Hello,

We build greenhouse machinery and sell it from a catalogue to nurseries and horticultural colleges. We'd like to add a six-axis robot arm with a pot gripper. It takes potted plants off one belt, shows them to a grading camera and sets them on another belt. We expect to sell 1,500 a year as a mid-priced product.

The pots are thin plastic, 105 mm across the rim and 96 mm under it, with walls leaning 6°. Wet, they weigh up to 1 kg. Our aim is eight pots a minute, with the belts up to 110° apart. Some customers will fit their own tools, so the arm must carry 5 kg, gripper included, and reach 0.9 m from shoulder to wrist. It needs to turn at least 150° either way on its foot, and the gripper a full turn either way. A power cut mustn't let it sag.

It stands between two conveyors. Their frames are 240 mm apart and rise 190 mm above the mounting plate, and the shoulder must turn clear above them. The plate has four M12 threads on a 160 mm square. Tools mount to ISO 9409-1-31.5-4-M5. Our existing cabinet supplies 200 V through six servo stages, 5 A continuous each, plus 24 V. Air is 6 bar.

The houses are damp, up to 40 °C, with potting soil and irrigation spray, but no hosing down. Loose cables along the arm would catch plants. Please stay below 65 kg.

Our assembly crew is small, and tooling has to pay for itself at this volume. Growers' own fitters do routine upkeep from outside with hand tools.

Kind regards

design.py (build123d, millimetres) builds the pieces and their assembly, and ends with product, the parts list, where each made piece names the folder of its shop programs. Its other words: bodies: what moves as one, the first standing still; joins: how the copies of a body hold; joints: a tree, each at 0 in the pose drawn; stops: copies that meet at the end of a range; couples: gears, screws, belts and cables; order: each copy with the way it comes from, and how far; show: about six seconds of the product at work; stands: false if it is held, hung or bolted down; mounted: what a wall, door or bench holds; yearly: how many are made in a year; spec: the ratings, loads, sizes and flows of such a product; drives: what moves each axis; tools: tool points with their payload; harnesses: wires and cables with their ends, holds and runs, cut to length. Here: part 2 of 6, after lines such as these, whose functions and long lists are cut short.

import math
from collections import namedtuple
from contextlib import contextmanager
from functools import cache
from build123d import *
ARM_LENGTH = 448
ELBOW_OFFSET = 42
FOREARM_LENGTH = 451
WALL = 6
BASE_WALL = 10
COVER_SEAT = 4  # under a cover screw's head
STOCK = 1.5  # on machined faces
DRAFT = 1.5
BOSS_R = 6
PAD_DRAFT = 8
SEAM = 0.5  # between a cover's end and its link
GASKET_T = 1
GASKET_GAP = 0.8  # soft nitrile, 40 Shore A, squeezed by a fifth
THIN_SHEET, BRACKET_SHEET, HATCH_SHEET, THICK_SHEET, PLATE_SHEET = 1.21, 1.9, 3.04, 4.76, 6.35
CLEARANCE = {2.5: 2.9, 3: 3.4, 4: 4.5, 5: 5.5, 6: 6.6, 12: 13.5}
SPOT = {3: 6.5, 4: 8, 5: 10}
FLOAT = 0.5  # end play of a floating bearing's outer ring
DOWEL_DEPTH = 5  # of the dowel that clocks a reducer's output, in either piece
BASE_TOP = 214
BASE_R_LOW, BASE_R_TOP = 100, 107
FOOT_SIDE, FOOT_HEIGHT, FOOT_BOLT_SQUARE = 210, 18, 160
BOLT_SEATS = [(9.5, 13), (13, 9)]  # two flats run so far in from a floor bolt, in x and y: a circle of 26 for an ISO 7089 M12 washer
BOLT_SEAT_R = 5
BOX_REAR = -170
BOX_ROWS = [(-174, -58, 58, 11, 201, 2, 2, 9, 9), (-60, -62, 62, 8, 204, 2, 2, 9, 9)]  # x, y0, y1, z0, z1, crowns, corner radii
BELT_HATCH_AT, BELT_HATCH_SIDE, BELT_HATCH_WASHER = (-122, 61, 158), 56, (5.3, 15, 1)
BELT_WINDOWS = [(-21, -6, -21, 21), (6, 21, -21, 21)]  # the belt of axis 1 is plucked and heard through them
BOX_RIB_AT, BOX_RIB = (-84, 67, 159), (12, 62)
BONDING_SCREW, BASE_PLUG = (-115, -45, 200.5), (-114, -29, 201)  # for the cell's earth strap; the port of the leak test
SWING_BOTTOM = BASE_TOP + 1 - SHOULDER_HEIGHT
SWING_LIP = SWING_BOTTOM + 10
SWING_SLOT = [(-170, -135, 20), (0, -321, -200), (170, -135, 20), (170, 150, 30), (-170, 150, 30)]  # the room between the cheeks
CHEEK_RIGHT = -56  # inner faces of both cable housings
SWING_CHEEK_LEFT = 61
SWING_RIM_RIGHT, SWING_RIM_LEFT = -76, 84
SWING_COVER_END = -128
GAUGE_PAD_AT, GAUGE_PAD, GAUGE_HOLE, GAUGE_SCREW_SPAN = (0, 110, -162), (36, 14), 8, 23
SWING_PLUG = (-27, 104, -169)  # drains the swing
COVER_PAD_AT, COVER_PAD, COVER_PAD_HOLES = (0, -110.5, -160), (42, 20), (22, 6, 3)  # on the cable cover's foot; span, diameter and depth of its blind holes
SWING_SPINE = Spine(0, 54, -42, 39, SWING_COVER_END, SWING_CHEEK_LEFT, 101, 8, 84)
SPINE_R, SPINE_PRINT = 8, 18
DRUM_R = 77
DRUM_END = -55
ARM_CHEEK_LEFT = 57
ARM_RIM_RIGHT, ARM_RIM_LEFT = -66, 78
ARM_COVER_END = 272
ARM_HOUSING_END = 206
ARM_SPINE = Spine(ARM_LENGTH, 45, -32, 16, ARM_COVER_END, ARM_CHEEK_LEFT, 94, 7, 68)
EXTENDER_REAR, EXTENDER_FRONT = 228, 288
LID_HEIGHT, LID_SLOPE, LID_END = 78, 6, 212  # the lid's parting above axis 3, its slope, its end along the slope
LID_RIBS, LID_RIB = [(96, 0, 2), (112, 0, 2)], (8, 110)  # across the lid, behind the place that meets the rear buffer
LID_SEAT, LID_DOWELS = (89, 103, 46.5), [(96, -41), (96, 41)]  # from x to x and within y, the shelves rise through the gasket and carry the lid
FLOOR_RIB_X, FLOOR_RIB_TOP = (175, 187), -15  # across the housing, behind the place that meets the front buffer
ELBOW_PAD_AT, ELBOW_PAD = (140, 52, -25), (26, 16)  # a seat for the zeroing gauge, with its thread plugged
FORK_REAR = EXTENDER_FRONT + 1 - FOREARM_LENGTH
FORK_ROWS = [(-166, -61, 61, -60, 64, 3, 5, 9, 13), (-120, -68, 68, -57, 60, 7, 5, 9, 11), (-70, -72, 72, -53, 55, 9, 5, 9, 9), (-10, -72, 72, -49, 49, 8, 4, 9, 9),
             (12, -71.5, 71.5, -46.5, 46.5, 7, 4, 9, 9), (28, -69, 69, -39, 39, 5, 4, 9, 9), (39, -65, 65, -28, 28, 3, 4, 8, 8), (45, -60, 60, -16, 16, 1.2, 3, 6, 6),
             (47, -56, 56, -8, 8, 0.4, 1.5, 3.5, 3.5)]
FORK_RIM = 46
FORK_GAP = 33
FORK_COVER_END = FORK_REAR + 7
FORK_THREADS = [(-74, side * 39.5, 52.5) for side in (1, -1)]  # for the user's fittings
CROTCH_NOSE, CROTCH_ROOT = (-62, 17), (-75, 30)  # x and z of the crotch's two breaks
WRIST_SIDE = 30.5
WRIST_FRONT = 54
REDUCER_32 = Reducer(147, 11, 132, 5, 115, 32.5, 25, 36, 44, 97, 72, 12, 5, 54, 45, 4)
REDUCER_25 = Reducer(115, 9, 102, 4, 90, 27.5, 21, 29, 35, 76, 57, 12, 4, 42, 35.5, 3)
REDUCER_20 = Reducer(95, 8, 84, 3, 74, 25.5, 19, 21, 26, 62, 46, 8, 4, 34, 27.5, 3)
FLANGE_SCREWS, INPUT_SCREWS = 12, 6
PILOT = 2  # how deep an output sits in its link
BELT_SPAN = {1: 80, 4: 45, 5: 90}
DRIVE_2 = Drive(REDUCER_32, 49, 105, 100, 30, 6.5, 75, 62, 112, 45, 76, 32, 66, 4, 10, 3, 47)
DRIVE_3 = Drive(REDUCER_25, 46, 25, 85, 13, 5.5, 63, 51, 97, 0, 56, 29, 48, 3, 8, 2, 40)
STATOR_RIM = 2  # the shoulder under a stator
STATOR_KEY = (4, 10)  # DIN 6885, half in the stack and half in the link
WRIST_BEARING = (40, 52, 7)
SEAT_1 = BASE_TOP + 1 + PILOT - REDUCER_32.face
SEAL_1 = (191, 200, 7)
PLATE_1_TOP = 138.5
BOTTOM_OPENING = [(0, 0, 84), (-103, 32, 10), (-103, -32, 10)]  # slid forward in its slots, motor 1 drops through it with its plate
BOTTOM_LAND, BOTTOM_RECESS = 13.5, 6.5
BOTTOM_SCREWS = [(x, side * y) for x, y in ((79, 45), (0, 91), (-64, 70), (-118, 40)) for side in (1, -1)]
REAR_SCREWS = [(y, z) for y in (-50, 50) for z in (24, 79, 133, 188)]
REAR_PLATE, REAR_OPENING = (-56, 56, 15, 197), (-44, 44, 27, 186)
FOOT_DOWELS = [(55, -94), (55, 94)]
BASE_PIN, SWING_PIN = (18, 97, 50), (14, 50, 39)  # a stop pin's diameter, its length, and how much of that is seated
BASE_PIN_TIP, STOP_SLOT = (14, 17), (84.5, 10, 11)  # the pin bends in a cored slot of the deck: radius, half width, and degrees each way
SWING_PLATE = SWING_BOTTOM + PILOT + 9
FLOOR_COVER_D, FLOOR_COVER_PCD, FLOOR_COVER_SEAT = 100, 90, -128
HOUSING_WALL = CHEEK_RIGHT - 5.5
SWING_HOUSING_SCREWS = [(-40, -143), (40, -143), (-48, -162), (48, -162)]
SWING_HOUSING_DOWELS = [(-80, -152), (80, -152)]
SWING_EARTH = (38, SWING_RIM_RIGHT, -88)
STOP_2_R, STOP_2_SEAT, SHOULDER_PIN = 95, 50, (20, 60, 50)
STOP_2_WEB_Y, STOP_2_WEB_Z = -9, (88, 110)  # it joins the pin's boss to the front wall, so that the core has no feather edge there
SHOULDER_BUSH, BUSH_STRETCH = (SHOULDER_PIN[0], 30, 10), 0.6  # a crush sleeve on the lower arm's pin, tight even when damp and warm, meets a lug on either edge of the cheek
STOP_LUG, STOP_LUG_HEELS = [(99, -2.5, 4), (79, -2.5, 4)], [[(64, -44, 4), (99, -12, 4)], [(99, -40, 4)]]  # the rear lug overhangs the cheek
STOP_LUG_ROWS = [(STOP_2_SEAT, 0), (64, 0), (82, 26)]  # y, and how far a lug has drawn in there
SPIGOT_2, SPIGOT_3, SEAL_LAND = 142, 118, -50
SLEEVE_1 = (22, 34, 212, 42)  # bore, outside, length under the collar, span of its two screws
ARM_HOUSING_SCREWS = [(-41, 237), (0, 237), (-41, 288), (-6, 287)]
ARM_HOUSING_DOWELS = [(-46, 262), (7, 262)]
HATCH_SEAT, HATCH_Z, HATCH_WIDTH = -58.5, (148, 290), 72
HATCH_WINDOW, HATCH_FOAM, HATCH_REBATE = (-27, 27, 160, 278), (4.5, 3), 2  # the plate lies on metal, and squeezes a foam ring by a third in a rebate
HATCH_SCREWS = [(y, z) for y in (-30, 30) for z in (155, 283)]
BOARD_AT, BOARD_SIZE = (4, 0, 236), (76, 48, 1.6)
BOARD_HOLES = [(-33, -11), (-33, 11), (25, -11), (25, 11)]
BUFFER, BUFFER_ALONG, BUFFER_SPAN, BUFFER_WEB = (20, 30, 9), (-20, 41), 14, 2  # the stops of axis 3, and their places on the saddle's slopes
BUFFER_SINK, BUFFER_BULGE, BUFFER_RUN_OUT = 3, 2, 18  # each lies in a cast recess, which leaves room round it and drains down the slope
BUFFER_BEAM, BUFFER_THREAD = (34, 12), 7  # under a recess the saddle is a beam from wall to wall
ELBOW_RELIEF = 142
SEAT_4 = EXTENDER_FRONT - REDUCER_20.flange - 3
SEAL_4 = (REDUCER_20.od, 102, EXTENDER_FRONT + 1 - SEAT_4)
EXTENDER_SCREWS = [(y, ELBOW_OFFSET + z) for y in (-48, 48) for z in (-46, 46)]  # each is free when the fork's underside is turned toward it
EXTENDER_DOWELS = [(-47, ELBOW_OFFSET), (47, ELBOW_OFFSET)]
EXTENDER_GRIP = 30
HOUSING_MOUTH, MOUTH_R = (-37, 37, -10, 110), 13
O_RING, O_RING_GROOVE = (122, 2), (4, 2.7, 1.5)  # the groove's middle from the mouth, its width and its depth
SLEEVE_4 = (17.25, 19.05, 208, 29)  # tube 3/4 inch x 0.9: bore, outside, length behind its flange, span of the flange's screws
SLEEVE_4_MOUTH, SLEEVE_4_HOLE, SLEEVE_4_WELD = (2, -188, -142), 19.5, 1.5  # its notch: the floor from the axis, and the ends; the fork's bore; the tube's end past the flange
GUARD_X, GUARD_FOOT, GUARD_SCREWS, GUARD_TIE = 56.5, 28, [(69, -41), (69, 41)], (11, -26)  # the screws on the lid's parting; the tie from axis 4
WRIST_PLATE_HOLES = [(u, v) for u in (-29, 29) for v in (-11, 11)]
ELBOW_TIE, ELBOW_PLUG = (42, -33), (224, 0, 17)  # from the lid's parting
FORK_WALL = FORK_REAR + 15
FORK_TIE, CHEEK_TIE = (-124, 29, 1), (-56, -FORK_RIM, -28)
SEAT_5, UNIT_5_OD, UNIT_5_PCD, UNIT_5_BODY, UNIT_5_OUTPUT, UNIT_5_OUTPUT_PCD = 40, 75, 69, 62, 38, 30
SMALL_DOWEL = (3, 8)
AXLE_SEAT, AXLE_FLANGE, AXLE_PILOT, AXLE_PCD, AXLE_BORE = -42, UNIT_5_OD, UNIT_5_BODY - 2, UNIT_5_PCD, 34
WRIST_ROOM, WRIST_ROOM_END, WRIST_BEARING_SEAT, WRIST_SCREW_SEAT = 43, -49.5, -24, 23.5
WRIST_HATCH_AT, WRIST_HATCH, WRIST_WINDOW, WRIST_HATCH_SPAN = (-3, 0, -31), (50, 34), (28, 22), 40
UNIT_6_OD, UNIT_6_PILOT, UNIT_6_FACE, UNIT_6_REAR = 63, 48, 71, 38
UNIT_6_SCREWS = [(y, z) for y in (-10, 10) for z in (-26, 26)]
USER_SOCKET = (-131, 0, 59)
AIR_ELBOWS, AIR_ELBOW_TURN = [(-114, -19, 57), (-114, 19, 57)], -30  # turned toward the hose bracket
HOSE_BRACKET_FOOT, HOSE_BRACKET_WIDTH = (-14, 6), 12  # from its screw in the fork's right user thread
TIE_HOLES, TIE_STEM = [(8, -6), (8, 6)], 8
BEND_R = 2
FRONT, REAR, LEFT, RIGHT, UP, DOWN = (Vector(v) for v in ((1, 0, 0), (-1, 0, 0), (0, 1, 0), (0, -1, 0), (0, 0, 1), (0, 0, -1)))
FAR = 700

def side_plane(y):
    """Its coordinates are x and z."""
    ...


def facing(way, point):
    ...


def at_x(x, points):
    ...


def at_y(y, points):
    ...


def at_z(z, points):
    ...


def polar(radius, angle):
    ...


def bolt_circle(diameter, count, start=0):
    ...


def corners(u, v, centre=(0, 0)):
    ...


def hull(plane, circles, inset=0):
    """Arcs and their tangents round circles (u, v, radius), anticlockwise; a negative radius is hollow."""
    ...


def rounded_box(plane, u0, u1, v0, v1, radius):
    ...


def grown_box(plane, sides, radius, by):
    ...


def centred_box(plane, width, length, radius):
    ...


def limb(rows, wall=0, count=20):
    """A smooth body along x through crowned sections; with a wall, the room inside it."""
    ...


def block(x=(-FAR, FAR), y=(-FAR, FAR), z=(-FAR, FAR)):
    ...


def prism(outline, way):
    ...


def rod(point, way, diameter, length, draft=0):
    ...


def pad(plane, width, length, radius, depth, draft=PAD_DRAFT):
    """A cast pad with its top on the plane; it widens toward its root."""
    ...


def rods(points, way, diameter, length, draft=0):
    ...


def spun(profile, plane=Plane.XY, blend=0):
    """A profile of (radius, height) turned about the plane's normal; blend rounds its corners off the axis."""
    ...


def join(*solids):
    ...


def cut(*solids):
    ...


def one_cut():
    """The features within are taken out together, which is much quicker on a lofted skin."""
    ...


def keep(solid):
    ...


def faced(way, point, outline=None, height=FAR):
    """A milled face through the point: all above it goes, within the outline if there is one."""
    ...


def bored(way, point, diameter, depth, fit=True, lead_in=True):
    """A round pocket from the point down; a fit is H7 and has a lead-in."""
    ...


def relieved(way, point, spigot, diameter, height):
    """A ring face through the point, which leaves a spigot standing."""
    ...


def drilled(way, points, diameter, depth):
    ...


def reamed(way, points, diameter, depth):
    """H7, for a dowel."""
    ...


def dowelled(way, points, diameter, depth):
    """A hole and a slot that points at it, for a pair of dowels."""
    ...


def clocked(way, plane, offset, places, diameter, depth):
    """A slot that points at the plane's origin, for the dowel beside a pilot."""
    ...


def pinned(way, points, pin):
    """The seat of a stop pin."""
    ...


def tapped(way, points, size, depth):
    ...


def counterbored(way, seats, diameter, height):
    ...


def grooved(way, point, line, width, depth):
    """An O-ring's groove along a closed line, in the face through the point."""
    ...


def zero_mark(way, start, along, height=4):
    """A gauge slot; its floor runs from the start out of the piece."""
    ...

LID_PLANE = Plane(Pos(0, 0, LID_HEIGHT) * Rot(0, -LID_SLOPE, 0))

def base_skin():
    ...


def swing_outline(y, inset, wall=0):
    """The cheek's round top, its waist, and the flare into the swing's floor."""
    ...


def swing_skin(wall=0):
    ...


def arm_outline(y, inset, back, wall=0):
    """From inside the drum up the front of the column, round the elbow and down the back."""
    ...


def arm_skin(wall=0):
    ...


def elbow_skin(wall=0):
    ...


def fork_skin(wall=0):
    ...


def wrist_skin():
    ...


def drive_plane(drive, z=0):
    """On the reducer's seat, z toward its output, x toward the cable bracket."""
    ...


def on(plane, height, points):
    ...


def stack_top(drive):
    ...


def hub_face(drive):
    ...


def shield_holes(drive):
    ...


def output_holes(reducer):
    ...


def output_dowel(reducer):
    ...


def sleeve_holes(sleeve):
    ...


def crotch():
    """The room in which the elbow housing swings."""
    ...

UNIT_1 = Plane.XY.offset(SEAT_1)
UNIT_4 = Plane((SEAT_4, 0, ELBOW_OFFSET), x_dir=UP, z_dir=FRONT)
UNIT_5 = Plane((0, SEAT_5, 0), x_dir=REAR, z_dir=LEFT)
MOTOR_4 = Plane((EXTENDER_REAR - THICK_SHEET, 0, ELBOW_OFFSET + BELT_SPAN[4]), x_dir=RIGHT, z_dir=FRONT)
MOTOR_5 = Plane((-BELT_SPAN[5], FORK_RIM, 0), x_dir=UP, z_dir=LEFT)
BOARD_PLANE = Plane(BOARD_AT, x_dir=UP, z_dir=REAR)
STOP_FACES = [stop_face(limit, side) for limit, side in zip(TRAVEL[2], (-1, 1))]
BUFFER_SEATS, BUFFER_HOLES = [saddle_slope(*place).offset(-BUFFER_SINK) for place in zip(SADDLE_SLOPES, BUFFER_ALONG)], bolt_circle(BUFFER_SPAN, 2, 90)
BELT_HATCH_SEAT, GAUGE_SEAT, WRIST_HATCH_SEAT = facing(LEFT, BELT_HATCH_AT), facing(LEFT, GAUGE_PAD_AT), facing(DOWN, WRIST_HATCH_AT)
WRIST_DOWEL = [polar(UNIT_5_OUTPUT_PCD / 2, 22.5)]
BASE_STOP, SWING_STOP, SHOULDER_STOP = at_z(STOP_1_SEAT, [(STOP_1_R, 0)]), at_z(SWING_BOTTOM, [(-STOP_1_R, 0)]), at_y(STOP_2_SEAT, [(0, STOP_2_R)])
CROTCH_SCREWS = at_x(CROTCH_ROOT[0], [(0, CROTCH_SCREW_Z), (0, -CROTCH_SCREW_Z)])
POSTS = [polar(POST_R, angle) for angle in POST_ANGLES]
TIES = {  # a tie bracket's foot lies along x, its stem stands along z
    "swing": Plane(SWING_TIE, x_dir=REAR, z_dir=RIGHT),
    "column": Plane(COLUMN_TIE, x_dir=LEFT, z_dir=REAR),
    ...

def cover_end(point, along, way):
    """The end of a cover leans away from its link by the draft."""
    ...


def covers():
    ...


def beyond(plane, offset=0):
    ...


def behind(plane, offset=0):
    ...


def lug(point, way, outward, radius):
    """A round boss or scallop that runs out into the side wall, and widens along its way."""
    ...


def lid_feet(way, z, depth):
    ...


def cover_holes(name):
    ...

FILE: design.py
@cache
def cover_outer(name):
    """Each screw's head sits in a cast scallop."""
    cover = covers()[name]
    out = cover.rim.z_dir
    with BuildPart() as outer:
        join(cover.skin())
        keep(beyond(cover.rim, GASKET_GAP - STOCK).cut(*[behind(end) for end in cover.ends]))
        cut(*[lug(p + out * (GASKET_GAP + COVER_SEAT), out * 50, outward, SPOT[cover.size] / 2) for p, outward in cover.screws])
        if name == "Shoulder cable cover":
            top, (span, diameter, depth) = facing(out, COVER_PAD_AT), COVER_PAD_HOLES
            join(pad(top, *COVER_PAD, 3, WALL))
            cut(*rods(on(top, -depth, bolt_circle(span, 2)), out, diameter, depth, PAD_DRAFT))
    return outer.part


@cache
def cover_room(name):
    cover = covers()[name]
    out = cover.rim.z_dir
    with BuildPart() as room:
        join(cover.skin(cover.wall))
        keep(beyond(cover.rim, -3).cut(*[behind(end, wall) for end, wall in zip(cover.ends, cover.end_walls)]))
        cut(*[lug(p - out * 4, out * 60, outward, SPOT[cover.size] / 2 + 2.6) for p, outward in cover.screws])
        if name == "Elbow lid":
            cut(*[pad(facing(DOWN, rib), *LID_RIB, 1.5, 30, DRAFT) for rib in LID_RIBS])
            cut(*lid_feet(DOWN, -4, 40))
    return room.solids().sort_by(SortBy.VOLUME)[-1]


@cache
def cover_shell(name):
    cover = covers()[name]
    out = cover.rim.z_dir
    with BuildPart() as shell:
        join(cover_outer(name))
        cut(cover_room(name))
        with one_cut():
            faced(-out, cover.rim.origin + out * GASKET_GAP)
            drilled(-out, [p + out * GASKET_GAP for p in cover_holes(name)], CLEARANCE[cover.size], COVER_SEAT + 0.5)
            if name == "Elbow lid":
                dowelled(DOWN, at_z(GASKET_GAP, LID_DOWELS), 4, 5.5)
    return shell.part


def cover_gasket(name):
    rim = covers()[name].rim
    land = cover_shell(name).faces().filter_by(GeomType.PLANE).sort_by(Axis(rim.origin, rim.z_dir))[0]
    with BuildPart() as gasket:
        extrude(Pos(rim.z_dir * -GASKET_GAP) * land, amount=GASKET_T, dir=rim.z_dir, clean=False)
        if name == "Elbow lid":
            rear, front, half = LID_SEAT
            cut(prism(grown_box(Plane.XY, (rear - 5, front, -half, half), 0.5, SEAM), UP * GASKET_T))
    return gasket.part


# ---------------------------------------------------------------- Links: each is an outer body less a cored room, then machined

def hub(drive):
    """The tube that holds reducer and stator inside a drum, with the end shield's bosses."""
    plane, step, low = drive_plane(drive), -drive.reducer.depth - 6, hub_face(drive) - STOCK
    small, large, flange = drive.stator / 2 + 7, drive.reducer.body / 2 + 7, drive.reducer.od / 2 + 12
    tube = spun([(0, low), (small, low), (small, step - 6), (large, step), (large, -19), (flange, -13), (flange, 12), (0, 12)], plane)
    return [tube, *rods(on(plane, low, shield_holes(drive)), LEFT, 2 * BOSS_R - 1, -low)]


def hub_core(drive):
    gear, stator = drive.reducer.body / 2 - STOCK, drive.stator / 2 - STOCK
    step, shoulder, low = -drive.reducer.depth - 1 + STOCK, stack_top(drive) - drive.stack + STOCK, hub_face(drive) - 6
    return spun([(0, low), (stator - STATOR_RIM, low), (stator - STATOR_RIM, shoulder), (stator, shoulder), (stator, step), (gear, step), (gear, 30), (0, 30)], drive_plane(drive))


def stator_keyway(drive):
    """Its ends along y, and its floor above the axis."""
    return (drive.seat + hub_face(drive), drive.seat - drive.reducer.depth - 1), (drive.stator + STATOR_KEY[0]) / 2 + 0.2


def drive_seats(drive):
    """Reducer, stator and end shield sit in bores of one set-up; the stator's keyway is broached."""
    plane, reducer = drive_plane(drive), drive.reducer
    step, shoulder = reducer.depth + 1, drive.stack - stack_top(drive)
    bored(LEFT, plane.origin, reducer.body, step)
    bored(LEFT, plane.origin + RIGHT * step, drive.stator, shoulder - step)
    bored(LEFT, plane.origin + RIGHT * shoulder, drive.stator - 2 * STATOR_RIM, drive.winding + 4, fit=True, lead_in=drive is DRIVE_3)  # drive 2's lies too deep for a chamfer mill
    tapped(LEFT, on(plane, 0, bolt_circle(reducer.pcd, FLANGE_SCREWS)), reducer.screw, 2 * reducer.screw + 0.5)
    relieved(RIGHT, plane.origin + LEFT * hub_face(drive), drive.stator - 10, drive.shield_pcd + 12, STOCK + 1)
    tapped(RIGHT, on(plane, hub_face(drive), shield_holes(drive)), 5, 11.5)
    ends, floor = stator_keyway(drive)
    cut(block((-STATOR_KEY[0] / 2, STATOR_KEY[0] / 2), ends, (0, floor)))


def stop_boss(seat, way, outward, pin):
    """Round a stop pin's seat and out into the wall."""
    diameter, _, depth = pin
    return lug(seat - way * (depth + 8), way * (depth + 8), outward, diameter / 2 + 8)


@cache
def base_outer():
    with BuildPart() as outer:
        join(base_skin())
        join(pad(BELT_HATCH_SEAT.offset(STOCK), BELT_HATCH_SIDE + 1, BELT_HATCH_SIDE + 1, 7, 7))
        join(pad(facing(LEFT, BOX_RIB_AT), *BOX_RIB, 3, 10))
    return outer.part


@cache
def base_room():
    bore, deck = REDUCER_32.body / 2 - STOCK, SEAT_1 - 8
    low, high = BASE_R_LOW - BASE_WALL, BASE_R_TOP - BASE_WALL - 1
    with BuildPart() as room:
        join(limb(BOX_ROWS, WALL, 2) & (block(x=(BOX_REAR + 9, -66)) - block(x=(-78, 0), z=(deck - 12, FAR))))
        cut(rod((0, 0, deck - 0.5), UP, 2 * BASE_R_TOP - 3, 40), *rods(at_z(0, BOTTOM_SCREWS[-2:]), UP, 2 * BOSS_R, FOOT_HEIGHT + 1))
        join(prism(hull(Plane.XY.offset(-25), BOTTOM_OPENING), UP * 85))
        join(spun([(0, 7), (82, 7), (low, 19), (high, deck), (77, deck), (77, deck - 8), (bore, deck - 8), (bore, SEAT_1 + STOCK),
                   (95, SEAT_1 + STOCK), (95, BASE_TOP + 25), (0, BASE_TOP + 25)], Plane.XY.rotated((0, 0, 10)), 3))
        join(prism(rounded_box(Plane.YZ.offset(BOX_REAR - 25), *REAR_OPENING, 10), FRONT * 40))
        cut(*rods(at_z(PLATE_1_TOP - STOCK, POSTS), UP, 15, deck - 4 - PLATE_1_TOP, 1), stop_boss(BASE_STOP[0], UP, FRONT, BASE_PIN))
        radius, half, sweep = STOP_SLOT
        join(prism(hull(Plane.XY.offset(deck - 10), [(*polar(radius, angle), half) for angle in (-sweep, 0, sweep)]), UP * 25))
        cut(*rods(at_z(0, corners(FOOT_BOLT_SQUARE / 2, FOOT_BOLT_SQUARE / 2)), UP, 53, 2 * FOOT_HEIGHT), rod(BONDING_SCREW, DOWN, 20, 20))
    return room.part


def make_base():
    with BuildPart() as base:
        join(base_outer())
        cut(base_room())
        with one_cut():
            faced(DOWN, (0, 0, 0))
            faced(DOWN, (0, 0, BOTTOM_RECESS), hull(Plane.XY.offset(BOTTOM_RECESS), BOTTOM_OPENING, -BOTTOM_LAND - SEAM))
            tapped(DOWN, at_z(BOTTOM_RECESS, BOTTOM_SCREWS), 4, 7.5)
            drilled(DOWN, at_z(0, corners(FOOT_BOLT_SQUARE / 2, FOOT_BOLT_SQUARE / 2)), CLEARANCE[12], FOOT_HEIGHT + 4)
            reamed(DOWN, at_z(0, FOOT_DOWELS), 8, 10)
            counterbored(DOWN, at_z(PLATE_1_TOP, POSTS), 20, STOCK + 1)
            tapped(DOWN, at_z(PLATE_1_TOP, POSTS), 6, 14)
            faced(UP, (0, 0, BASE_TOP))
            bored(UP, (0, 0, BASE_TOP), SEAL_1[1], SEAL_1[2] - 1)
            bored(UP, (0, 0, SEAT_1 + STOCK + 1), REDUCER_32.od + 5, STOCK + 1, fit=False)
            bored(UP, UNIT_1.origin, REDUCER_32.body, 17)
            tapped(UP, on(UNIT_1, 0, bolt_circle(REDUCER_32.pcd, FLANGE_SCREWS)), 5, 10.5)
            reamed(UP, BASE_STOP, BASE_PIN[0], BASE_PIN[2])
            counterbored(UP, [Vector(BONDING_SCREW), Vector(BASE_PLUG)], 15, 4)
            tapped(UP, [Vector(BASE_PLUG)], 5, 9)
            tapped(UP, [Vector(BONDING_SCREW)], 8, 14)
            for sx, sy in corners(1, 1):
                for across, along in BOLT_SEATS:
                    y, (x0, x1) = sy * (FOOT_BOLT_SQUARE / 2 - along), sorted((sx * (FOOT_BOLT_SQUARE / 2 - across - BOLT_SEAT_R), sx * (FOOT_SIDE / 2 + 2 * BOLT_SEAT_R)))
                    faced(LEFT * sy, (0, y, 0), rounded_box(side_plane(y), x0, x1, FOOT_HEIGHT, FOOT_HEIGHT + 2 * BOLT_SEAT_R + 1, BOLT_SEAT_R), 45)
            faced(LEFT, BELT_HATCH_AT, centred_box(BELT_HATCH_SEAT, BELT_HATCH_SIDE + 4, BELT_HATCH_SIDE + 4, 7), STOCK + 1)
            for window in BELT_WINDOWS:
                faced(LEFT, BELT_HATCH_SEAT.offset(-11).origin, rounded_box(BELT_HATCH_SEAT.offset(-11), *window, 6.5), 11)
            tapped(LEFT, [Vector(BELT_HATCH_AT)], 5, 10)
            zero_mark(LEFT, (0, BASE_R_TOP - 1.5, BASE_TOP - 8), UP)
            faced(REAR, (BOX_REAR, 0, 0))
            tapped(REAR, at_x(BOX_REAR, REAR_SCREWS), 4, 8.5)
    return base.part


def slot_between_cheeks(circles, cheek, blend):
    room = prism(hull(side_plane(cheek - STOCK), circles), RIGHT * 300)
    return room.fillet(blend, room.faces().sort_by(Axis.Y)[-1].edges())


def spine_body(spine):
    r = spine.wall + SPINE_R
    outline = hull(side_plane(spine.top), [(0, spine.axis, spine.r), (spine.rear + r, spine.end, r), (spine.front - r, spine.end, r)])
    body = prism(outline, RIGHT * (spine.top - spine.cheek - spine.wall))
    return body.fillet(SPINE_R, body.faces().sort_by(Axis.Y)[-1].edges()) & block(z=(spine.end - 3, FAR))


def spine_cores(spine, reducer):
    """The box's hollow, its print, and the well in which the output's screws sit."""
    axis, floor, r = Vector(0, spine.cheek, spine.axis), spine.cheek + spine.wall, spine.wall + SPINE_R
    low, high = spine.end - r, spine.axis - spine.r - SPINE_R
    outline = hull(side_plane(floor), [(x, z, SPINE_R) for x, z in ((spine.rear + r, low), (spine.front - r, low), (0.8 * spine.r - r, high), (r - 0.9 * spine.r, high))])
    hollow = prism(outline, LEFT * (spine.top - spine.wall - floor)) - rod(axis, LEFT, reducer.od + 2 * spine.wall, 2 * spine.wall)
    return hollow, rod((0, spine.top - 12, high - 4), LEFT, SPINE_PRINT, 20), rod(axis + LEFT * 24, LEFT, spine.well - 2 * STOCK, 30)


def spine_seats(spine, rim):
    """The cover's rim is milled round the spine."""
    low, high, foot = spine.end + SPINE_R, spine.axis + 100, SPINE_R + 2
    outline = [(-110, low, SPINE_R), (spine.rear - foot, low, SPINE_R), (0, spine.axis, -spine.r - 1), (spine.front + foot, low, SPINE_R),
               (110, low, SPINE_R), (110, high, SPINE_R), (-110, high, SPINE_R)]
    faced(LEFT, (0, rim, 0), hull(side_plane(rim), outline), STOCK + 1)
    bored(LEFT, (0, spine.top, spine.axis), spine.well, spine.top - rim, fit=False)


def stop_lug(face, heel):
    return Solid.make_loft([Pos(LEFT * (y - SWING_CHEEK_LEFT) - face.x_dir * back) * hull(face, STOP_LUG + heel) for y, back in STOP_LUG_ROWS], ruled=True)


@cache
def swing_outer():
    with BuildPart() as outer:
        join(swing_skin())
        cut(slot_between_cheeks(SWING_SLOT, SWING_CHEEK_LEFT, 18))
        cut(block(y=(-FAR, CHEEK_RIGHT - STOCK), z=(SWING_LIP + STOCK, FAR)), block(y=(SWING_RIM_LEFT + STOCK, FAR), z=(SWING_COVER_END, FAR)),
            block(z=(-FAR, SWING_BOTTOM - STOCK)))
        join(spine_body(SWING_SPINE), pad(GAUGE_SEAT.offset(STOCK), *GAUGE_PAD, 6.5, WALL))
        join(*map(stop_lug, STOP_FACES, STOP_LUG_HEELS))
    return outer.part


@cache
def swing_room():
    floor, roof, cheek = SWING_PLATE + STOCK, FLOOR_COVER_SEAT - 8, SWING_CHEEK_LEFT
    with BuildPart() as room:
        join(spun([(0, floor), (47, floor), (55, floor - 5), (99, floor - 5), (101, roof - 9), (50, roof), (0, roof)], Plane((3, 0, 0), x_dir=RIGHT), 3))
        cut(block(y=(-FAR, CHEEK_RIGHT + 12)), lug(SWING_STOP[0], UP * 50, REAR, SWING_PIN[0]))
        cut(*[block((x, x + WALL), (42, FAR)) for x in (SWING_SPINE.rear, SWING_SPINE.front - WALL)])  # ribs lead the spine down to the floor
        join(rod((0, 0, floor + 4), UP, FLOOR_COVER_D - 17, 70), rod((0, 0, SWING_BOTTOM - 20), UP, SLEEVE_1[1] - 2 * STOCK, 40))
        join(prism(rounded_box(side_plane(CHEEK_RIGHT + 13), -28, 28, SWING_LIP + 6, roof - 3, 10), RIGHT * 40))
        for core in spine_cores(SWING_SPINE, REDUCER_32):
            join(core)
        output = DRIVE_2.seat + REDUCER_32.face - STOCK
        join(spun([(0, cheek - 10), (70, cheek - 10), (70, cheek + 4.5), (57, cheek + 4.5), (57, output - PILOT), (25, output - PILOT), (25, SWING_RIM_LEFT + 20),
                   (0, SWING_RIM_LEFT + 20)], facing(LEFT, (0, 0, 0))))
    return room.part


def output_seat(drive, z, cheek, wall_face):
    """A left cheek clears its reducer's screws and body, and pilots and clocks its output."""
    reducer = drive.reducer
    heads, output = drive.seat + reducer.flange + reducer.screw + 2, drive.seat + reducer.face
    bored(RIGHT, (0, cheek, z), reducer.pcd + 2 * reducer.screw + 2, heads - cheek, fit=False)
    bored(RIGHT, (0, heads, z), reducer.body + 3, output - PILOT - heads, fit=False)
    bored(RIGHT, (0, output - PILOT, z), reducer.output, PILOT)
    clocked(RIGHT, facing(LEFT, (0, output, z)), 0, output_dowel(reducer), 4, DOWEL_DEPTH + 0.5)
    drilled(LEFT, on(facing(LEFT, (0, wall_face, z)), 0, output_holes(reducer)), CLEARANCE[reducer.output_screw], wall_face - output + 1)


def make_swing():
    with BuildPart() as swing:
        join(swing_outer())
        cut(*swing_room().solids())
        with one_cut():
            faced(DOWN, (0, 0, SWING_BOTTOM))
            bored(DOWN, (0, 0, SWING_BOTTOM), REDUCER_32.output, PILOT)
            bored(DOWN, (0, 0, SWING_BOTTOM + PILOT), SLEEVE_1[1], 11.5)
            drilled(DOWN, at_z(SWING_BOTTOM + PILOT, output_holes(REDUCER_32)), CLEARANCE[5], 11.5)
            clocked(DOWN, Plane.XY, SWING_BOTTOM + PILOT, output_dowel(REDUCER_32), 4, DOWEL_DEPTH + 0.5)
            pinned(DOWN, SWING_STOP, SWING_PIN)
            bored(UP, (0, 0, FLOOR_COVER_SEAT + 12), FLOOR_COVER_D + 1, 12, fit=False)
            bored(UP, (0, 0, SWING_PLATE + 2), FLOOR_COVER_D - 18.5, 2, fit=False)
            tapped(UP, at_z(FLOOR_COVER_SEAT, bolt_circle(FLOOR_COVER_PCD, 4, 45)) + at_z(SWING_PLATE, sleeve_holes(SLEEVE_1)), 3, 6)
            faced(RIGHT, (0, CHEEK_RIGHT, 0), rounded_box(side_plane(CHEEK_RIGHT), -150, 150, SWING_LIP, -90, 10))
            bored(RIGHT, (0, STOP_2_SEAT, 0), 2 * DRUM_R + 13, SWING_CHEEK_LEFT - STOP_2_SEAT, fit=False)
            for face in STOP_FACES:
                faced(RIGHT, face.origin, rounded_box(face, 55, 120, 0, 90, 10), SWING_CHEEK_LEFT - STOP_2_SEAT)
            output_seat(DRIVE_2, 0, SWING_CHEEK_LEFT, SWING_RIM_LEFT)
            tapped(RIGHT, at_y(CHEEK_RIGHT, SWING_HOUSING_SCREWS), 5, 8.5)
            reamed(RIGHT, at_y(CHEEK_RIGHT, SWING_HOUSING_DOWELS), 4, 6)
            spine_seats(SWING_SPINE, SWING_RIM_LEFT)
            tapped(LEFT, cover_holes("Shoulder gear cover"), 4, 8.5)
            faced(LEFT, GAUGE_PAD_AT, centred_box(GAUGE_SEAT, GAUGE_PAD[0] + 4, GAUGE_PAD[1] + 4, SPINE_R), STOCK + 1)
            reamed(LEFT, [Vector(GAUGE_PAD_AT)], GAUGE_HOLE, 5)
            tapped(LEFT, on(GAUGE_SEAT, 0, bolt_circle(GAUGE_SCREW_SPAN, 2)), 4, 6)
            counterbored(LEFT, [Vector(SWING_PLUG)], SPOT[5], 5)
            tapped(LEFT, [Vector(SWING_PLUG)], 4, 11)
            zero_mark(LEFT, (0, BASE_R_TOP - 1.5, SWING_BOTTOM + 8), DOWN)
    return swing.part


def drafted_pocket(outline, floor):
    """A cable housing's pocket; outline takes a height and an inset."""
    return Solid.make_loft([outline(floor, 0), outline(floor - 30, -30 * math.tan(math.radians(DRAFT)))], ruled=True)

def cable_housing_room(pocket, cover, tie, axis, opening, window, *bosses):
    with BuildPart() as room:
        join(pocket)
        cut(*rods([p + RIGHT * 6 for p in cover_holes(cover)], LEFT, 2 * BOSS_R - 1, 30, DRAFT))
        cut(*rods(on(tie, STOCK, TIE_HOLES), LEFT, 2 * BOSS_R + 3, 12, DRAFT))
        join(rod((0, CHEEK_RIGHT + 3, axis), RIGHT, opening, 10, DRAFT))
        join(drafted_pocket(lambda y, d: rounded_box(side_plane(y), window[0] + d, window[1] - d, window[2] + d, window[3] - d, 10), CHEEK_RIGHT + 3))
        for boss in bosses:
            cut(boss)
    return room.part


@cache
def swing_cable_housing_outer():
    return (swing_skin() & (block(y=(SWING_RIM_RIGHT - STOCK, CHEEK_RIGHT + STOCK)) & beyond(covers()["Shoulder cable cover"].ends[0]))).solid()


@cache
def swing_cable_housing_room():
    pocket = drafted_pocket(lambda y, d: swing_outline(y, 4.5, WALL + d), HOUSING_WALL)
    pocket &= drafted_pocket(lambda y, d: rounded_box(side_plane(y), -71 + d, 72 - d, SWING_LIP + 6 + d, 120, 6), HOUSING_WALL + 1)
    earth = rod(Vector(SWING_EARTH) + RIGHT * 6, LEFT, 2 * BOSS_R - 1, 30, DRAFT)
    return cable_housing_room(pocket, "Shoulder cable cover", TIES["swing"], 0, 124, (-28, 28, SWING_LIP + 8, -136), earth)


def make_swing_cable_housing():
    with BuildPart() as housing:
        join(swing_cable_housing_outer())
        cut(swing_cable_housing_room())
        with one_cut():
            faced(LEFT, (0, CHEEK_RIGHT, 0))
            drilled(LEFT, at_y(CHEEK_RIGHT, SWING_HOUSING_SCREWS), CLEARANCE[5], WALL + 1)
            dowelled(LEFT, at_y(CHEEK_RIGHT, SWING_HOUSING_DOWELS), 4, 5.5)
            zero_mark(LEFT, (-DRUM_R, CHEEK_RIGHT - 4, 0), REAR)
            faced(RIGHT, (0, SWING_RIM_RIGHT, 0))
            faced(RIGHT, TIES["swing"].origin, rounded_box(TIES["swing"], -4, 20, -18, 18, 10), 3)
            tapped(RIGHT, cover_holes("Shoulder cable cover") + [Vector(SWING_EARTH)], 4, 8.5)
            tapped(RIGHT, on(TIES["swing"], 0, TIE_HOLES), 4, 7.2)
    return housing.part


@cache
def lower_arm_outer():
    with BuildPart() as outer:
        join(arm_skin())
        cut(slot_between_cheeks(crotch(), ARM_CHEEK_LEFT, 8))
        cut(block(y=(-FAR, CHEEK_RIGHT - STOCK)), block(y=(ARM_RIM_LEFT + STOCK, FAR), z=(ARM_COVER_END, FAR)))
        join(rod((0, DRUM_END - STOCK, 0), LEFT, 2 * DRUM_R, DRIVE_2.seat - DRUM_END + 2 * STOCK))
        join(spine_body(ARM_SPINE), rod(SHOULDER_STOP[0] + LEFT * STOCK, RIGHT, SHOULDER_BUSH[1] + 2, 10))
        for seat, along in zip(BUFFER_SEATS, BUFFER_ALONG):
            floor = Plane(seat.location * Pos(math.copysign(BUFFER_RUN_OUT / 2, along), 0) * Rot(180, 0, 0))
            cut(pad(floor, BUFFER[0] + 2 * BUFFER_BULGE + BUFFER_RUN_OUT, BUFFER[1] + 2 * BUFFER_BULGE, 5, BUFFER_SINK + 1, 30))
    return outer.part


@cache
def lower_arm_room():
    saddle = prism(hull(side_plane(ARM_CHEEK_LEFT + ARM_SPINE.wall), crotch(), -WALL), RIGHT * 300)
    with BuildPart() as room:
        join(arm_skin(WALL))
        cut(saddle, block(y=(-FAR, CHEEK_RIGHT + 10)), block(z=(-FAR, 40)))
        cut(block(y=(ARM_CHEEK_LEFT + ARM_SPINE.wall, FAR), z=(ARM_COVER_END - ARM_SPINE.wall, FAR)))
        cut(block(x=(-FAR, HATCH_SEAT + 8), y=(-37, 37), z=(HATCH_Z[0] - 3, FAR)))
        hollow, *prints = spine_cores(ARM_SPINE, REDUCER_25)
        join(hollow & arm_skin(WALL))
        join(*prints)
        cut(stop_boss(SHOULDER_STOP[0], LEFT, DOWN, SHOULDER_PIN))
        cut(block((0, FAR), (STOP_2_WEB_Y, FAR), STOP_2_WEB_Z))
        rear, front = (seat * block(x=(-BUFFER_BEAM[0] / 2, BUFFER_BEAM[0] / 2), y=(-FAR, ARM_CHEEK_LEFT), z=(-BUFFER_BEAM[1], 0)) for seat in BUFFER_SEATS)
        cut(rear, front & block(x=(BOARD_AT[0] + 4, FAR)))
        cut(*rods(on(BOARD_PLANE, STOCK, BOARD_HOLES), FRONT, 8, 50, 2), *rods(on(TIES["column"], STOCK, TIE_HOLES), FRONT, 13, 40, 2))
        join(spun([(0, DRUM_END - 20), (SPIGOT_2 / 2 - 8.5, DRUM_END - 20), (SPIGOT_2 / 2 - 8.5, DRUM_END + 12), (DRUM_R - WALL, DRUM_END + 12), (DRUM_R - WALL, 40), (0, 40)],
                  facing(LEFT, (0, 0, 0)), 3))
        cut(*hub(DRIVE_2))
        join(hub_core(DRIVE_2), prism(rounded_box(side_plane(CHEEK_RIGHT + 20), -38, -4, 245, 279, 10), RIGHT * 45))
        join(prism(rounded_box(Plane.YZ.offset(HATCH_SEAT + 12), *HATCH_WINDOW, 8), REAR * 40))
        output = DRIVE_3.seat + REDUCER_25.face - PILOT - STOCK
        join(spun([(0, 45), (44, 45), (44, output), (20, output), (20, ARM_RIM_LEFT + 20), (0, ARM_RIM_LEFT + 20)], facing(LEFT, (0, 0, ARM_LENGTH))))
    return room.part


def make_lower_arm():
    with BuildPart() as arm:
        join(lower_arm_outer())
        cut(*lower_arm_room().solids())
        with one_cut():
            relieved(LEFT, (0, DRIVE_2.seat, 0), REDUCER_32.body - 6, 2 * DRUM_R + 2, STOCK + 1)
            drive_seats(DRIVE_2)
            bored(LEFT, SHOULDER_STOP[0] + LEFT * (STOCK + 1), SHOULDER_BUSH[1] + 4, STOCK + 1, fit=False)
            pinned(LEFT, SHOULDER_STOP, SHOULDER_PIN)
            spine_seats(ARM_SPINE, ARM_RIM_LEFT)
            tapped(LEFT, cover_holes("Elbow gear cover"), 4, 8.5)
            relieved(RIGHT, (0, DRUM_END, 0), SPIGOT_2 - 22, 2 * DRUM_R + 2, STOCK + 1)
            relieved(RIGHT, (0, SEAL_LAND, 0), SPIGOT_2, 2 * DRUM_R + 2, SEAL_LAND - DRUM_END)
            faced(RIGHT, (0, CHEEK_RIGHT, 0), rounded_box(side_plane(CHEEK_RIGHT), -100, 80, 160, 340, 10))
            tapped(RIGHT, at_y(CHEEK_RIGHT, ARM_HOUSING_SCREWS), 5, 12)
            reamed(RIGHT, at_y(CHEEK_RIGHT, ARM_HOUSING_DOWELS), 4, 6)
            faced(RIGHT, (0, ARM_CHEEK_LEFT, 0), rounded_box(side_plane(ARM_CHEEK_LEFT), -110, 110, 340, 550, 10), STOCK + 1)
            output_seat(DRIVE_3, ARM_LENGTH, ARM_CHEEK_LEFT, ARM_RIM_LEFT)
            half = HATCH_WIDTH / 2 + SEAM
            faced(REAR, (HATCH_SEAT, 0, 0), rounded_box(Plane.YZ.offset(HATCH_SEAT), -half, half, HATCH_Z[0] - SEAM, HATCH_Z[1] + SEAM, 7), 10)
            rebate = Plane.YZ.offset(HATCH_SEAT + HATCH_REBATE)
            faced(REAR, rebate.origin, grown_box(rebate, HATCH_WINDOW, 8, HATCH_FOAM[0] + 1), HATCH_REBATE)
            faced(REAR, BOARD_PLANE.origin, rounded_box(Plane.YZ.offset(BOARD_AT[0]), -20, 20, 166, 271, 10), STOCK + 1)
            tapped(REAR, at_x(HATCH_SEAT, HATCH_SCREWS) + on(TIES["column"], 0, TIE_HOLES), 4, 10)
            tapped(REAR, on(BOARD_PLANE, 0, BOARD_HOLES), 3, 7.5)
            zero_mark(REAR, (1.5 - DRUM_R, SEAL_LAND + 8, 0), RIGHT)
            for seat in BUFFER_SEATS:
                tapped(seat.z_dir, on(seat, 0, BUFFER_HOLES), 3, BUFFER_THREAD)
    return arm.part


@cache
def arm_cable_housing_outer():
    end = cover_end((0, CHEEK_RIGHT, ARM_HOUSING_END), UP, RIGHT)
    return (arm_skin() & (block(y=(ARM_RIM_RIGHT - STOCK, CHEEK_RIGHT + STOCK)) & beyond(end))).solid()


@cache
def arm_cable_housing_room():
    pocket = drafted_pocket(lambda y, d: arm_outline(y, 3, 1.5, WALL + d), HOUSING_WALL) & beyond(cover_end((0, HOUSING_WALL, 230), UP, LEFT))
    return cable_housing_room(pocket, "Elbow cable cover", TIES["arm"], ARM_LENGTH, 102, (-38, -4, 245, 279))


def make_arm_cable_housing():
    with BuildPart() as housing:
        join(arm_cable_housing_outer())
        cut(arm_cable_housing_room())
        with one_cut():
            faced(LEFT, (0, CHEEK_RIGHT, 0))
            drilled(LEFT, at_y(CHEEK_RIGHT, ARM_HOUSING_SCREWS), CLEARANCE[5], WALL + 1)
            dowelled(LEFT, at_y(CHEEK_RIGHT, ARM_HOUSING_DOWELS), 4, 5.5)
            zero_mark(LEFT, (ELBOW_RELIEF / 2 - 2, CHEEK_RIGHT - 4, ARM_LENGTH), FRONT)
            faced(RIGHT, (0, ARM_RIM_RIGHT, 0))
            tapped(RIGHT, cover_holes("Elbow cable cover") + on(TIES["arm"], 0, TIE_HOLES), 4, 7.2)
    return housing.part


@cache
def elbow_housing_outer():
    with BuildPart() as outer:
        join(elbow_skin())
        cut(block(x=(EXTENDER_REAR + STOCK, FAR)), LID_PLANE * block(x=(-FAR, LID_END - STOCK), z=(STOCK + GASKET_GAP, FAR)))
        cut(rod((0, DRIVE_3.seat + STOCK, 0), LEFT, ELBOW_RELIEF - 2 * STOCK, 20), rod((0, SEAL_LAND - STOCK, 0), RIGHT, ELBOW_RELIEF - 2 * STOCK, 20))
        join(rod((0, DRUM_END - STOCK, 0), LEFT, SPIGOT_3 + 2 * STOCK, 12))
    return outer.part


def lid_holes():
    return [LID_PLANE.from_local_coords(p) for p in cover_holes("Elbow lid")]


@cache
def elbow_housing_room():
    with BuildPart() as room:
        join(elbow_skin(WALL))
        cut(block(x=(EXTENDER_REAR - 12, FAR)), LID_PLANE * block(x=(-FAR, LID_END - 6), z=(6, FAR)))
        cut(rod((0, DRIVE_3.seat - WALL, 0), LEFT, ELBOW_RELIEF + 8, 20), rod((0, SEAL_LAND + WALL, 0), RIGHT, ELBOW_RELIEF + 8, 20))
        cut(*hub(DRIVE_3), block(x=(-FAR, -34), y=(DRIVE_3.seat + hub_face(DRIVE_3) + 2, FAR), z=(-FAR, 36)))
        cut(*[LID_PLANE * lug(p + UP * STOCK, DOWN * 14, outward, BOSS_R) for p, outward in covers()["Elbow lid"].screws])
        cut(*[LID_PLANE * shelf for shelf in lid_feet(DOWN, STOCK - 15, 15 + GASKET_GAP)])
        cut(block(FLOOR_RIB_X, z=(-FAR, FLOOR_RIB_TOP)), rod(ELBOW_PAD_AT, RIGHT, 2 * BOSS_R, 11))
        cut(TIES["elbow"] * block(x=(4, 40), y=(-12, 12), z=(BRACKET_SHEET - STOCK, 9)))
        cut(*[LID_PLANE * lug(p, DOWN * 9, LEFT * math.copysign(1, p.Y), BOSS_R) for p in at_z(STOCK, GUARD_SCREWS)])
        join(hub_core(DRIVE_3), rod((0, -30, 0), RIGHT, SPIGOT_3 - 8, 45))
        join(prism(rounded_box(Plane.YZ.offset(EXTENDER_REAR - 18), *HOUSING_MOUTH, MOUTH_R), FRONT * 45))
    return room.part


def o_ring_line(plane):
    return grown_box(plane, HOUSING_MOUTH, MOUTH_R, O_RING_GROOVE[0])


def make_elbow_housing():
    up = LID_PLANE.z_dir
    with BuildPart() as housing:
        join(elbow_housing_outer())
        cut(*elbow_housing_room().solids())
        with one_cut():
            bored(LEFT, (0, DRIVE_3.seat + 11, 0), ELBOW_RELIEF, 11, fit=False)
            drive_seats(DRIVE_3)
            faced(LEFT, ELBOW_PAD_AT, centred_box(facing(LEFT, ELBOW_PAD_AT), *ELBOW_PAD, 6.5), 4)
            tapped(LEFT, [Vector(ELBOW_PAD_AT)], 4, 7.5)
            relieved(RIGHT, (0, DRUM_END, 0), SPIGOT_3 - 12, SPIGOT_3 + 6, STOCK + 1)
            relieved(RIGHT, (0, SEAL_LAND, 0), SPIGOT_3, ELBOW_RELIEF, 7)
            zero_mark(RIGHT, (ELBOW_RELIEF / 2 + 8, SEAL_LAND - 3, 0), REAR)
            faced(FRONT, (EXTENDER_REAR, 0, 0))
            tapped(FRONT, at_x(EXTENDER_REAR, EXTENDER_SCREWS), 5, 14)
            reamed(FRONT, at_x(EXTENDER_REAR, EXTENDER_DOWELS), 4, 6)
            grooved(FRONT, (EXTENDER_REAR, 0, 0), o_ring_line(Plane.YZ.offset(EXTENDER_REAR)), *O_RING_GROOVE[1:])
            (rear, front, half), seat = LID_SEAT, LID_PLANE.offset(GASKET_GAP)
            for sides in ((-100, rear, -90, 90), (front, LID_END, -90, 90), (rear - 15, front + 15, half, 90), (rear - 15, front + 15, -90, -half)):
                faced(up, LID_PLANE.origin, rounded_box(LID_PLANE, *sides, 10))
            faced(up, seat.origin, rounded_box(seat, rear - 15, front + 15, -90, 90, 10))
            reamed(up, on(seat, 0, LID_DOWELS), 4, 6)
            tapped(up, lid_holes(), 4, 8.5)
            tapped(up, on(TIES["elbow"], BRACKET_SHEET, TIE_HOLES) + on(LID_PLANE, 0, GUARD_SCREWS), 4, 9)
            counterbored(up, [LID_PLANE.from_local_coords(ELBOW_PLUG)], SPOT[4], 4)
            tapped(up, [LID_PLANE.from_local_coords(ELBOW_PLUG)], 4, 11)
    return housing.part


@cache
def extender_outer():
    return (elbow_skin() & block(x=(EXTENDER_REAR - STOCK, EXTENDER_FRONT + STOCK))).solid()


@cache
def extender_room():
    axis, seal = Vector(0, 0, ELBOW_OFFSET), SEAL_4[1] / 2 + 1 - STOCK
    with BuildPart() as room:
        join(elbow_skin(WALL) & block(x=(EXTENDER_REAR + 8, SEAT_4 - 10)))
        cut(*[prism(hull(Plane.YZ.offset(EXTENDER_REAR), [(y, z, 8), (1.5 * y, z, 8)]), FRONT * 60) for y, z in EXTENDER_SCREWS])
        gear = REDUCER_20.body / 2 - STOCK
        join(spun([(0, SEAT_4 - 15), (gear, SEAT_4 - 15), (gear, SEAT_4 + STOCK), (seal, SEAT_4 + STOCK), (seal, EXTENDER_FRONT + 20), (0, EXTENDER_FRONT + 20)], facing(FRONT, axis)))
        join(prism(rounded_box(Plane.YZ.offset(EXTENDER_REAR - 20), -24, 24, ELBOW_OFFSET - 24, MOTOR_4.origin.Z + 24, 14), FRONT * 32))
    return room.part


def make_extender():
    with BuildPart() as extender:
        join(extender_outer())
        cut(*extender_room().solids())
        with one_cut():
            faced(REAR, (EXTENDER_REAR, 0, 0))
            drilled(REAR, at_x(EXTENDER_REAR, EXTENDER_SCREWS), CLEARANCE[5], EXTENDER_GRIP + 1)
            dowelled(REAR, at_x(EXTENDER_REAR, EXTENDER_DOWELS), 4, 5.5)
            tapped(REAR, on(MOTOR_4, THICK_SHEET, WRIST_PLATE_HOLES), 3, 9.5)
            faced(FRONT, (EXTENDER_FRONT, 0, 0))
            bored(FRONT, (EXTENDER_FRONT, 0, ELBOW_OFFSET), SEAL_4[1] + 2, EXTENDER_FRONT - SEAT_4, fit=False)
            bored(FRONT, UNIT_4.origin, REDUCER_20.body, 11)
            tapped(FRONT, on(UNIT_4, 0, bolt_circle(REDUCER_20.pcd, FLANGE_SCREWS)), 3, 7)
            counterbored(FRONT, at_x(EXTENDER_REAR + EXTENDER_GRIP, EXTENDER_SCREWS), SPOT[5], 30)
            zero_mark(FRONT, (EXTENDER_FRONT - 4, FORK_ROWS[0][1] + 1.5, ELBOW_OFFSET), RIGHT)
    return extender.part


def crotch_line(offset=0, reach=80):
    """The fork's crotch in x and z; its slopes clear the tilted gear unit."""
    (nose_x, nose_z), (root_x, root_z), shift = CROTCH_NOSE, CROTCH_ROOT, offset * math.tan(math.radians(22.5))
    upper = [(nose_x + offset, nose_z + shift), (root_x + offset, root_z + shift), (root_x + offset, reach)]
    return [(x, -z) for x, z in upper[::-1]] + upper


def fork_slot(offset, half_width):
    profile = Face(Wire.make_polygon(at_y(-half_width, crotch_line(offset) + [(80, 80), (80, -80)])))
    return Solid.extrude(profile.fillet_2d(BEND_R, profile.vertices()), LEFT * 2 * half_width)


@cache
def wrist_fork_outer():
    with BuildPart() as outer:
        join(fork_skin())
        cut(block(x=(-FAR, FORK_REAR - STOCK)), *[block(x=(FORK_COVER_END + STOCK, FAR), y=(side * (FORK_RIM + STOCK), side * FAR)) for side in (1, -1)])
    return outer.part


@cache
def wrist_fork_room():
    output = SEAT_4 + REDUCER_20.face - FOREARM_LENGTH
    with BuildPart() as room:
        join(fork_skin(WALL) & block(x=(FORK_WALL - 1, 0), y=(-FORK_RIM - 5, FORK_RIM - 7)))
        cut(fork_slot(1 - WALL, 80), block(x=(-FAR, -102), y=(-29, 29), z=(USER_SOCKET[2] - 10, FAR)))
        cut(*rods([p + RIGHT * 10 for p in cover_holes("Wrist cable cover")], LEFT, 10, 20), *rods(cover_holes("Wrist belt cover"), RIGHT, 10, 11))
        cut(rod((FORK_WALL + STOCK, 0, 0), REAR, 56, 6), *rods(on(TIES["fork"], STOCK, TIE_HOLES), LEFT, 13, 20, 2))
        join(rod((FORK_WALL + 5, 0, 0), REAR, SLEEVE_4_HOLE - 2 * STOCK, 30), rod((output - PILOT - STOCK, 0, 0), REAR, REDUCER_20.body, 25))
        join(prism(rounded_box(side_plane(FORK_RIM - 12), -BELT_SPAN[5] - 22, -BELT_SPAN[5] + 22.5, -21.5, 21.5, 7), LEFT * 35))
        join(fork_slot(0, FORK_GAP), rod((-100, 0, 0), FRONT, REDUCER_20.output_pcd + 9, 50))
        join(rod((0, 20, 0), LEFT, UNIT_5_BODY - 2 * STOCK, 45), rod((0, -20, 0), RIGHT, AXLE_PILOT - 2 * STOCK, 45))
    return room.part


def make_wrist_fork():
    output = SEAT_4 + REDUCER_20.face - FOREARM_LENGTH
    with BuildPart() as fork:
        join(wrist_fork_outer())
        cut(*wrist_fork_room().solids())
        with one_cut():
            faced(REAR, (FORK_REAR, 0, 0))
            bored(REAR, (FORK_REAR, 0, 0), REDUCER_20.body + 3, output - PILOT - FORK_REAR, fit=False)
            bored(REAR, (output - PILOT, 0, 0), REDUCER_20.output, PILOT)
            bored(REAR, (output, 0, 0), SLEEVE_4_HOLE, FORK_WALL - output + 2, fit=False)
            drilled(REAR, at_x(output, output_holes(REDUCER_20)), CLEARANCE[4], FORK_WALL - output + 2)
            tapped(REAR, at_x(output, sleeve_holes(SLEEVE_4)), 3, FORK_WALL - output + 3)
            clocked(REAR, Plane((output, 0, 0), x_dir=UNIT_4.x_dir, z_dir=FRONT), 0, output_dowel(REDUCER_20), 4, DOWEL_DEPTH + 0.5)
            for way, name in ((LEFT, "Wrist belt cover"), (RIGHT, "Wrist cable cover")):
                faced(way, way * FORK_RIM, rounded_box(side_plane(way.Y * FORK_RIM), FORK_COVER_END, 90, -100, 100, 10))
                tapped(way, cover_holes(name), 3, 6.5)
            bored(LEFT, (0, FORK_RIM, 0), UNIT_5_OD + 1, FORK_RIM - SEAT_5, fit=False)
            bored(LEFT, UNIT_5.origin, UNIT_5_BODY, SEAT_5 - FORK_GAP + 1)
            bored(LEFT, (0, -FORK_GAP, 0), AXLE_PILOT, -AXLE_SEAT - FORK_GAP + 1, fit=True, lead_in=False)  # in line, through the reducer's seat
            tapped(LEFT, on(UNIT_5, 0, bolt_circle(UNIT_5_PCD, 8)) + on(MOTOR_5, 0, WRIST_PLATE_HOLES), 3, 9.5)
            bored(RIGHT, (0, -FORK_RIM, 0), AXLE_FLANGE + 1, FORK_RIM + AXLE_SEAT, fit=False)
            tapped(RIGHT, at_y(AXLE_SEAT, bolt_circle(AXLE_PCD, 4, 45)), 3, 10.5)
            faced(RIGHT, TIES["fork"].origin, rounded_box(side_plane(FORK_TIE[1]), FORK_WALL, -109, -39, 39, 10), 60)
            tapped(RIGHT, on(TIES["fork"], 0, TIE_HOLES), 4, 7.5)
            tapped(RIGHT, [Vector(CHEEK_TIE)], 4, 8.5)
            zero_mark(RIGHT, (FORK_REAR + 5, FORK_ROWS[0][1] + 1.5, 0), REAR)
            tapped(FRONT, CROTCH_SCREWS, 3, 6)
            zero_mark(FRONT, (FORK_ROWS[-1][0] - 1.5, -FORK_GAP - 8, 0), LEFT)
            counterbored(UP, [Vector(USER_SOCKET)], 25, 8)
            counterbored(UP, [Vector(p) for p in AIR_ELBOWS], 15, 8)
            counterbored(UP, [Vector(FORK_THREADS[0])], SPOT[4], 8)
            seat = Plane(FORK_THREADS[1])  # its wall keeps the hose bracket from turning
            faced(UP, seat.origin, rounded_box(seat, HOSE_BRACKET_FOOT[0] - 4, HOSE_BRACKET_FOOT[1] + 8, -2 * HOSE_BRACKET_WIDTH, HOSE_BRACKET_WIDTH / 2 + 0.2, 5), 8)
            tapped(UP, [Vector(USER_SOCKET)], 16, 13.5)
            tapped(UP, [Vector(p) for p in AIR_ELBOWS], 10, 10.5)
            tapped(UP, [Vector(p) for p in FORK_THREADS], 4, 7.5)
    return fork.part


@cache
def wrist_body_outer():
    return (wrist_skin() & block(x=(-FAR, WRIST_FRONT + STOCK))).solid()


@cache
def wrist_body_room():
    half = WRIST_ROOM / 2
    return prism(rounded_box(Plane.YZ.offset(WRIST_ROOM_END), -half, half, -half, half, 5), FRONT * (WRIST_FRONT + 25 - WRIST_ROOM_END)).fuse(rod((0, -15, 0), RIGHT, WRIST_BEARING[1] - 5, 40))


def make_wrist_body():
    with BuildPart() as body:
        join(wrist_body_outer())
        cut(wrist_body_room())
        with one_cut():
            faced(FRONT, (WRIST_FRONT, 0, 0))
            bored(FRONT, (WRIST_FRONT, 0, 0), UNIT_6_PILOT, 9)
            tapped(FRONT, at_x(WRIST_FRONT, UNIT_6_SCREWS), 3, 8.5)
            for way in (LEFT, RIGHT):
                bored(way, way * (WRIST_SIDE + 3), 98, 3, fit=False)
            bored(LEFT, (0, WRIST_SIDE, 0), UNIT_5_OUTPUT, PILOT)
            drilled(LEFT, at_y(WRIST_SIDE - PILOT, bolt_circle(UNIT_5_OUTPUT_PCD, 8)), CLEARANCE[3], 7.5)
            reamed(LEFT, on(UNIT_5, WRIST_SIDE - PILOT - SEAT_5, WRIST_DOWEL), SMALL_DOWEL[0], SMALL_DOWEL[1] / 2 + 0.5)
            bored(RIGHT, (0, -WRIST_SIDE, 0), WRIST_BEARING[1], WRIST_SIDE + WRIST_BEARING_SEAT + FLOAT)
            counterbored(RIGHT, at_y(WRIST_SCREW_SEAT, bolt_circle(UNIT_5_OUTPUT_PCD, 8)), SPOT[3], 3)
            zero_mark(RIGHT, (WRIST_FRONT - 8, 1 - WRIST_SIDE, 0), FRONT)
            faced(DOWN, WRIST_HATCH_AT, centred_box(WRIST_HATCH_SEAT, *[side + 2 * SEAM for side in WRIST_HATCH], 5), 6)
            faced(DOWN, WRIST_HATCH_SEAT.offset(-10).origin, centred_box(WRIST_HATCH_SEAT.offset(-10), *WRIST_WINDOW, 5), 10)
            tapped(DOWN, on(WRIST_HATCH_SEAT, 0, bolt_circle(WRIST_HATCH_SPAN, 2)), 3, 7)
    return body.part


def make_shoulder_cable_cover():
    return cover_shell("Shoulder cable cover")


def make_shoulder_gear_cover():
    return cover_shell("Shoulder gear cover")


def make_elbow_cable_cover():
    return cover_shell("Elbow cable cover")


def make_elbow_gear_cover():
    return cover_shell("Elbow gear cover")


def make_elbow_lid():
    return cover_shell("Elbow lid")
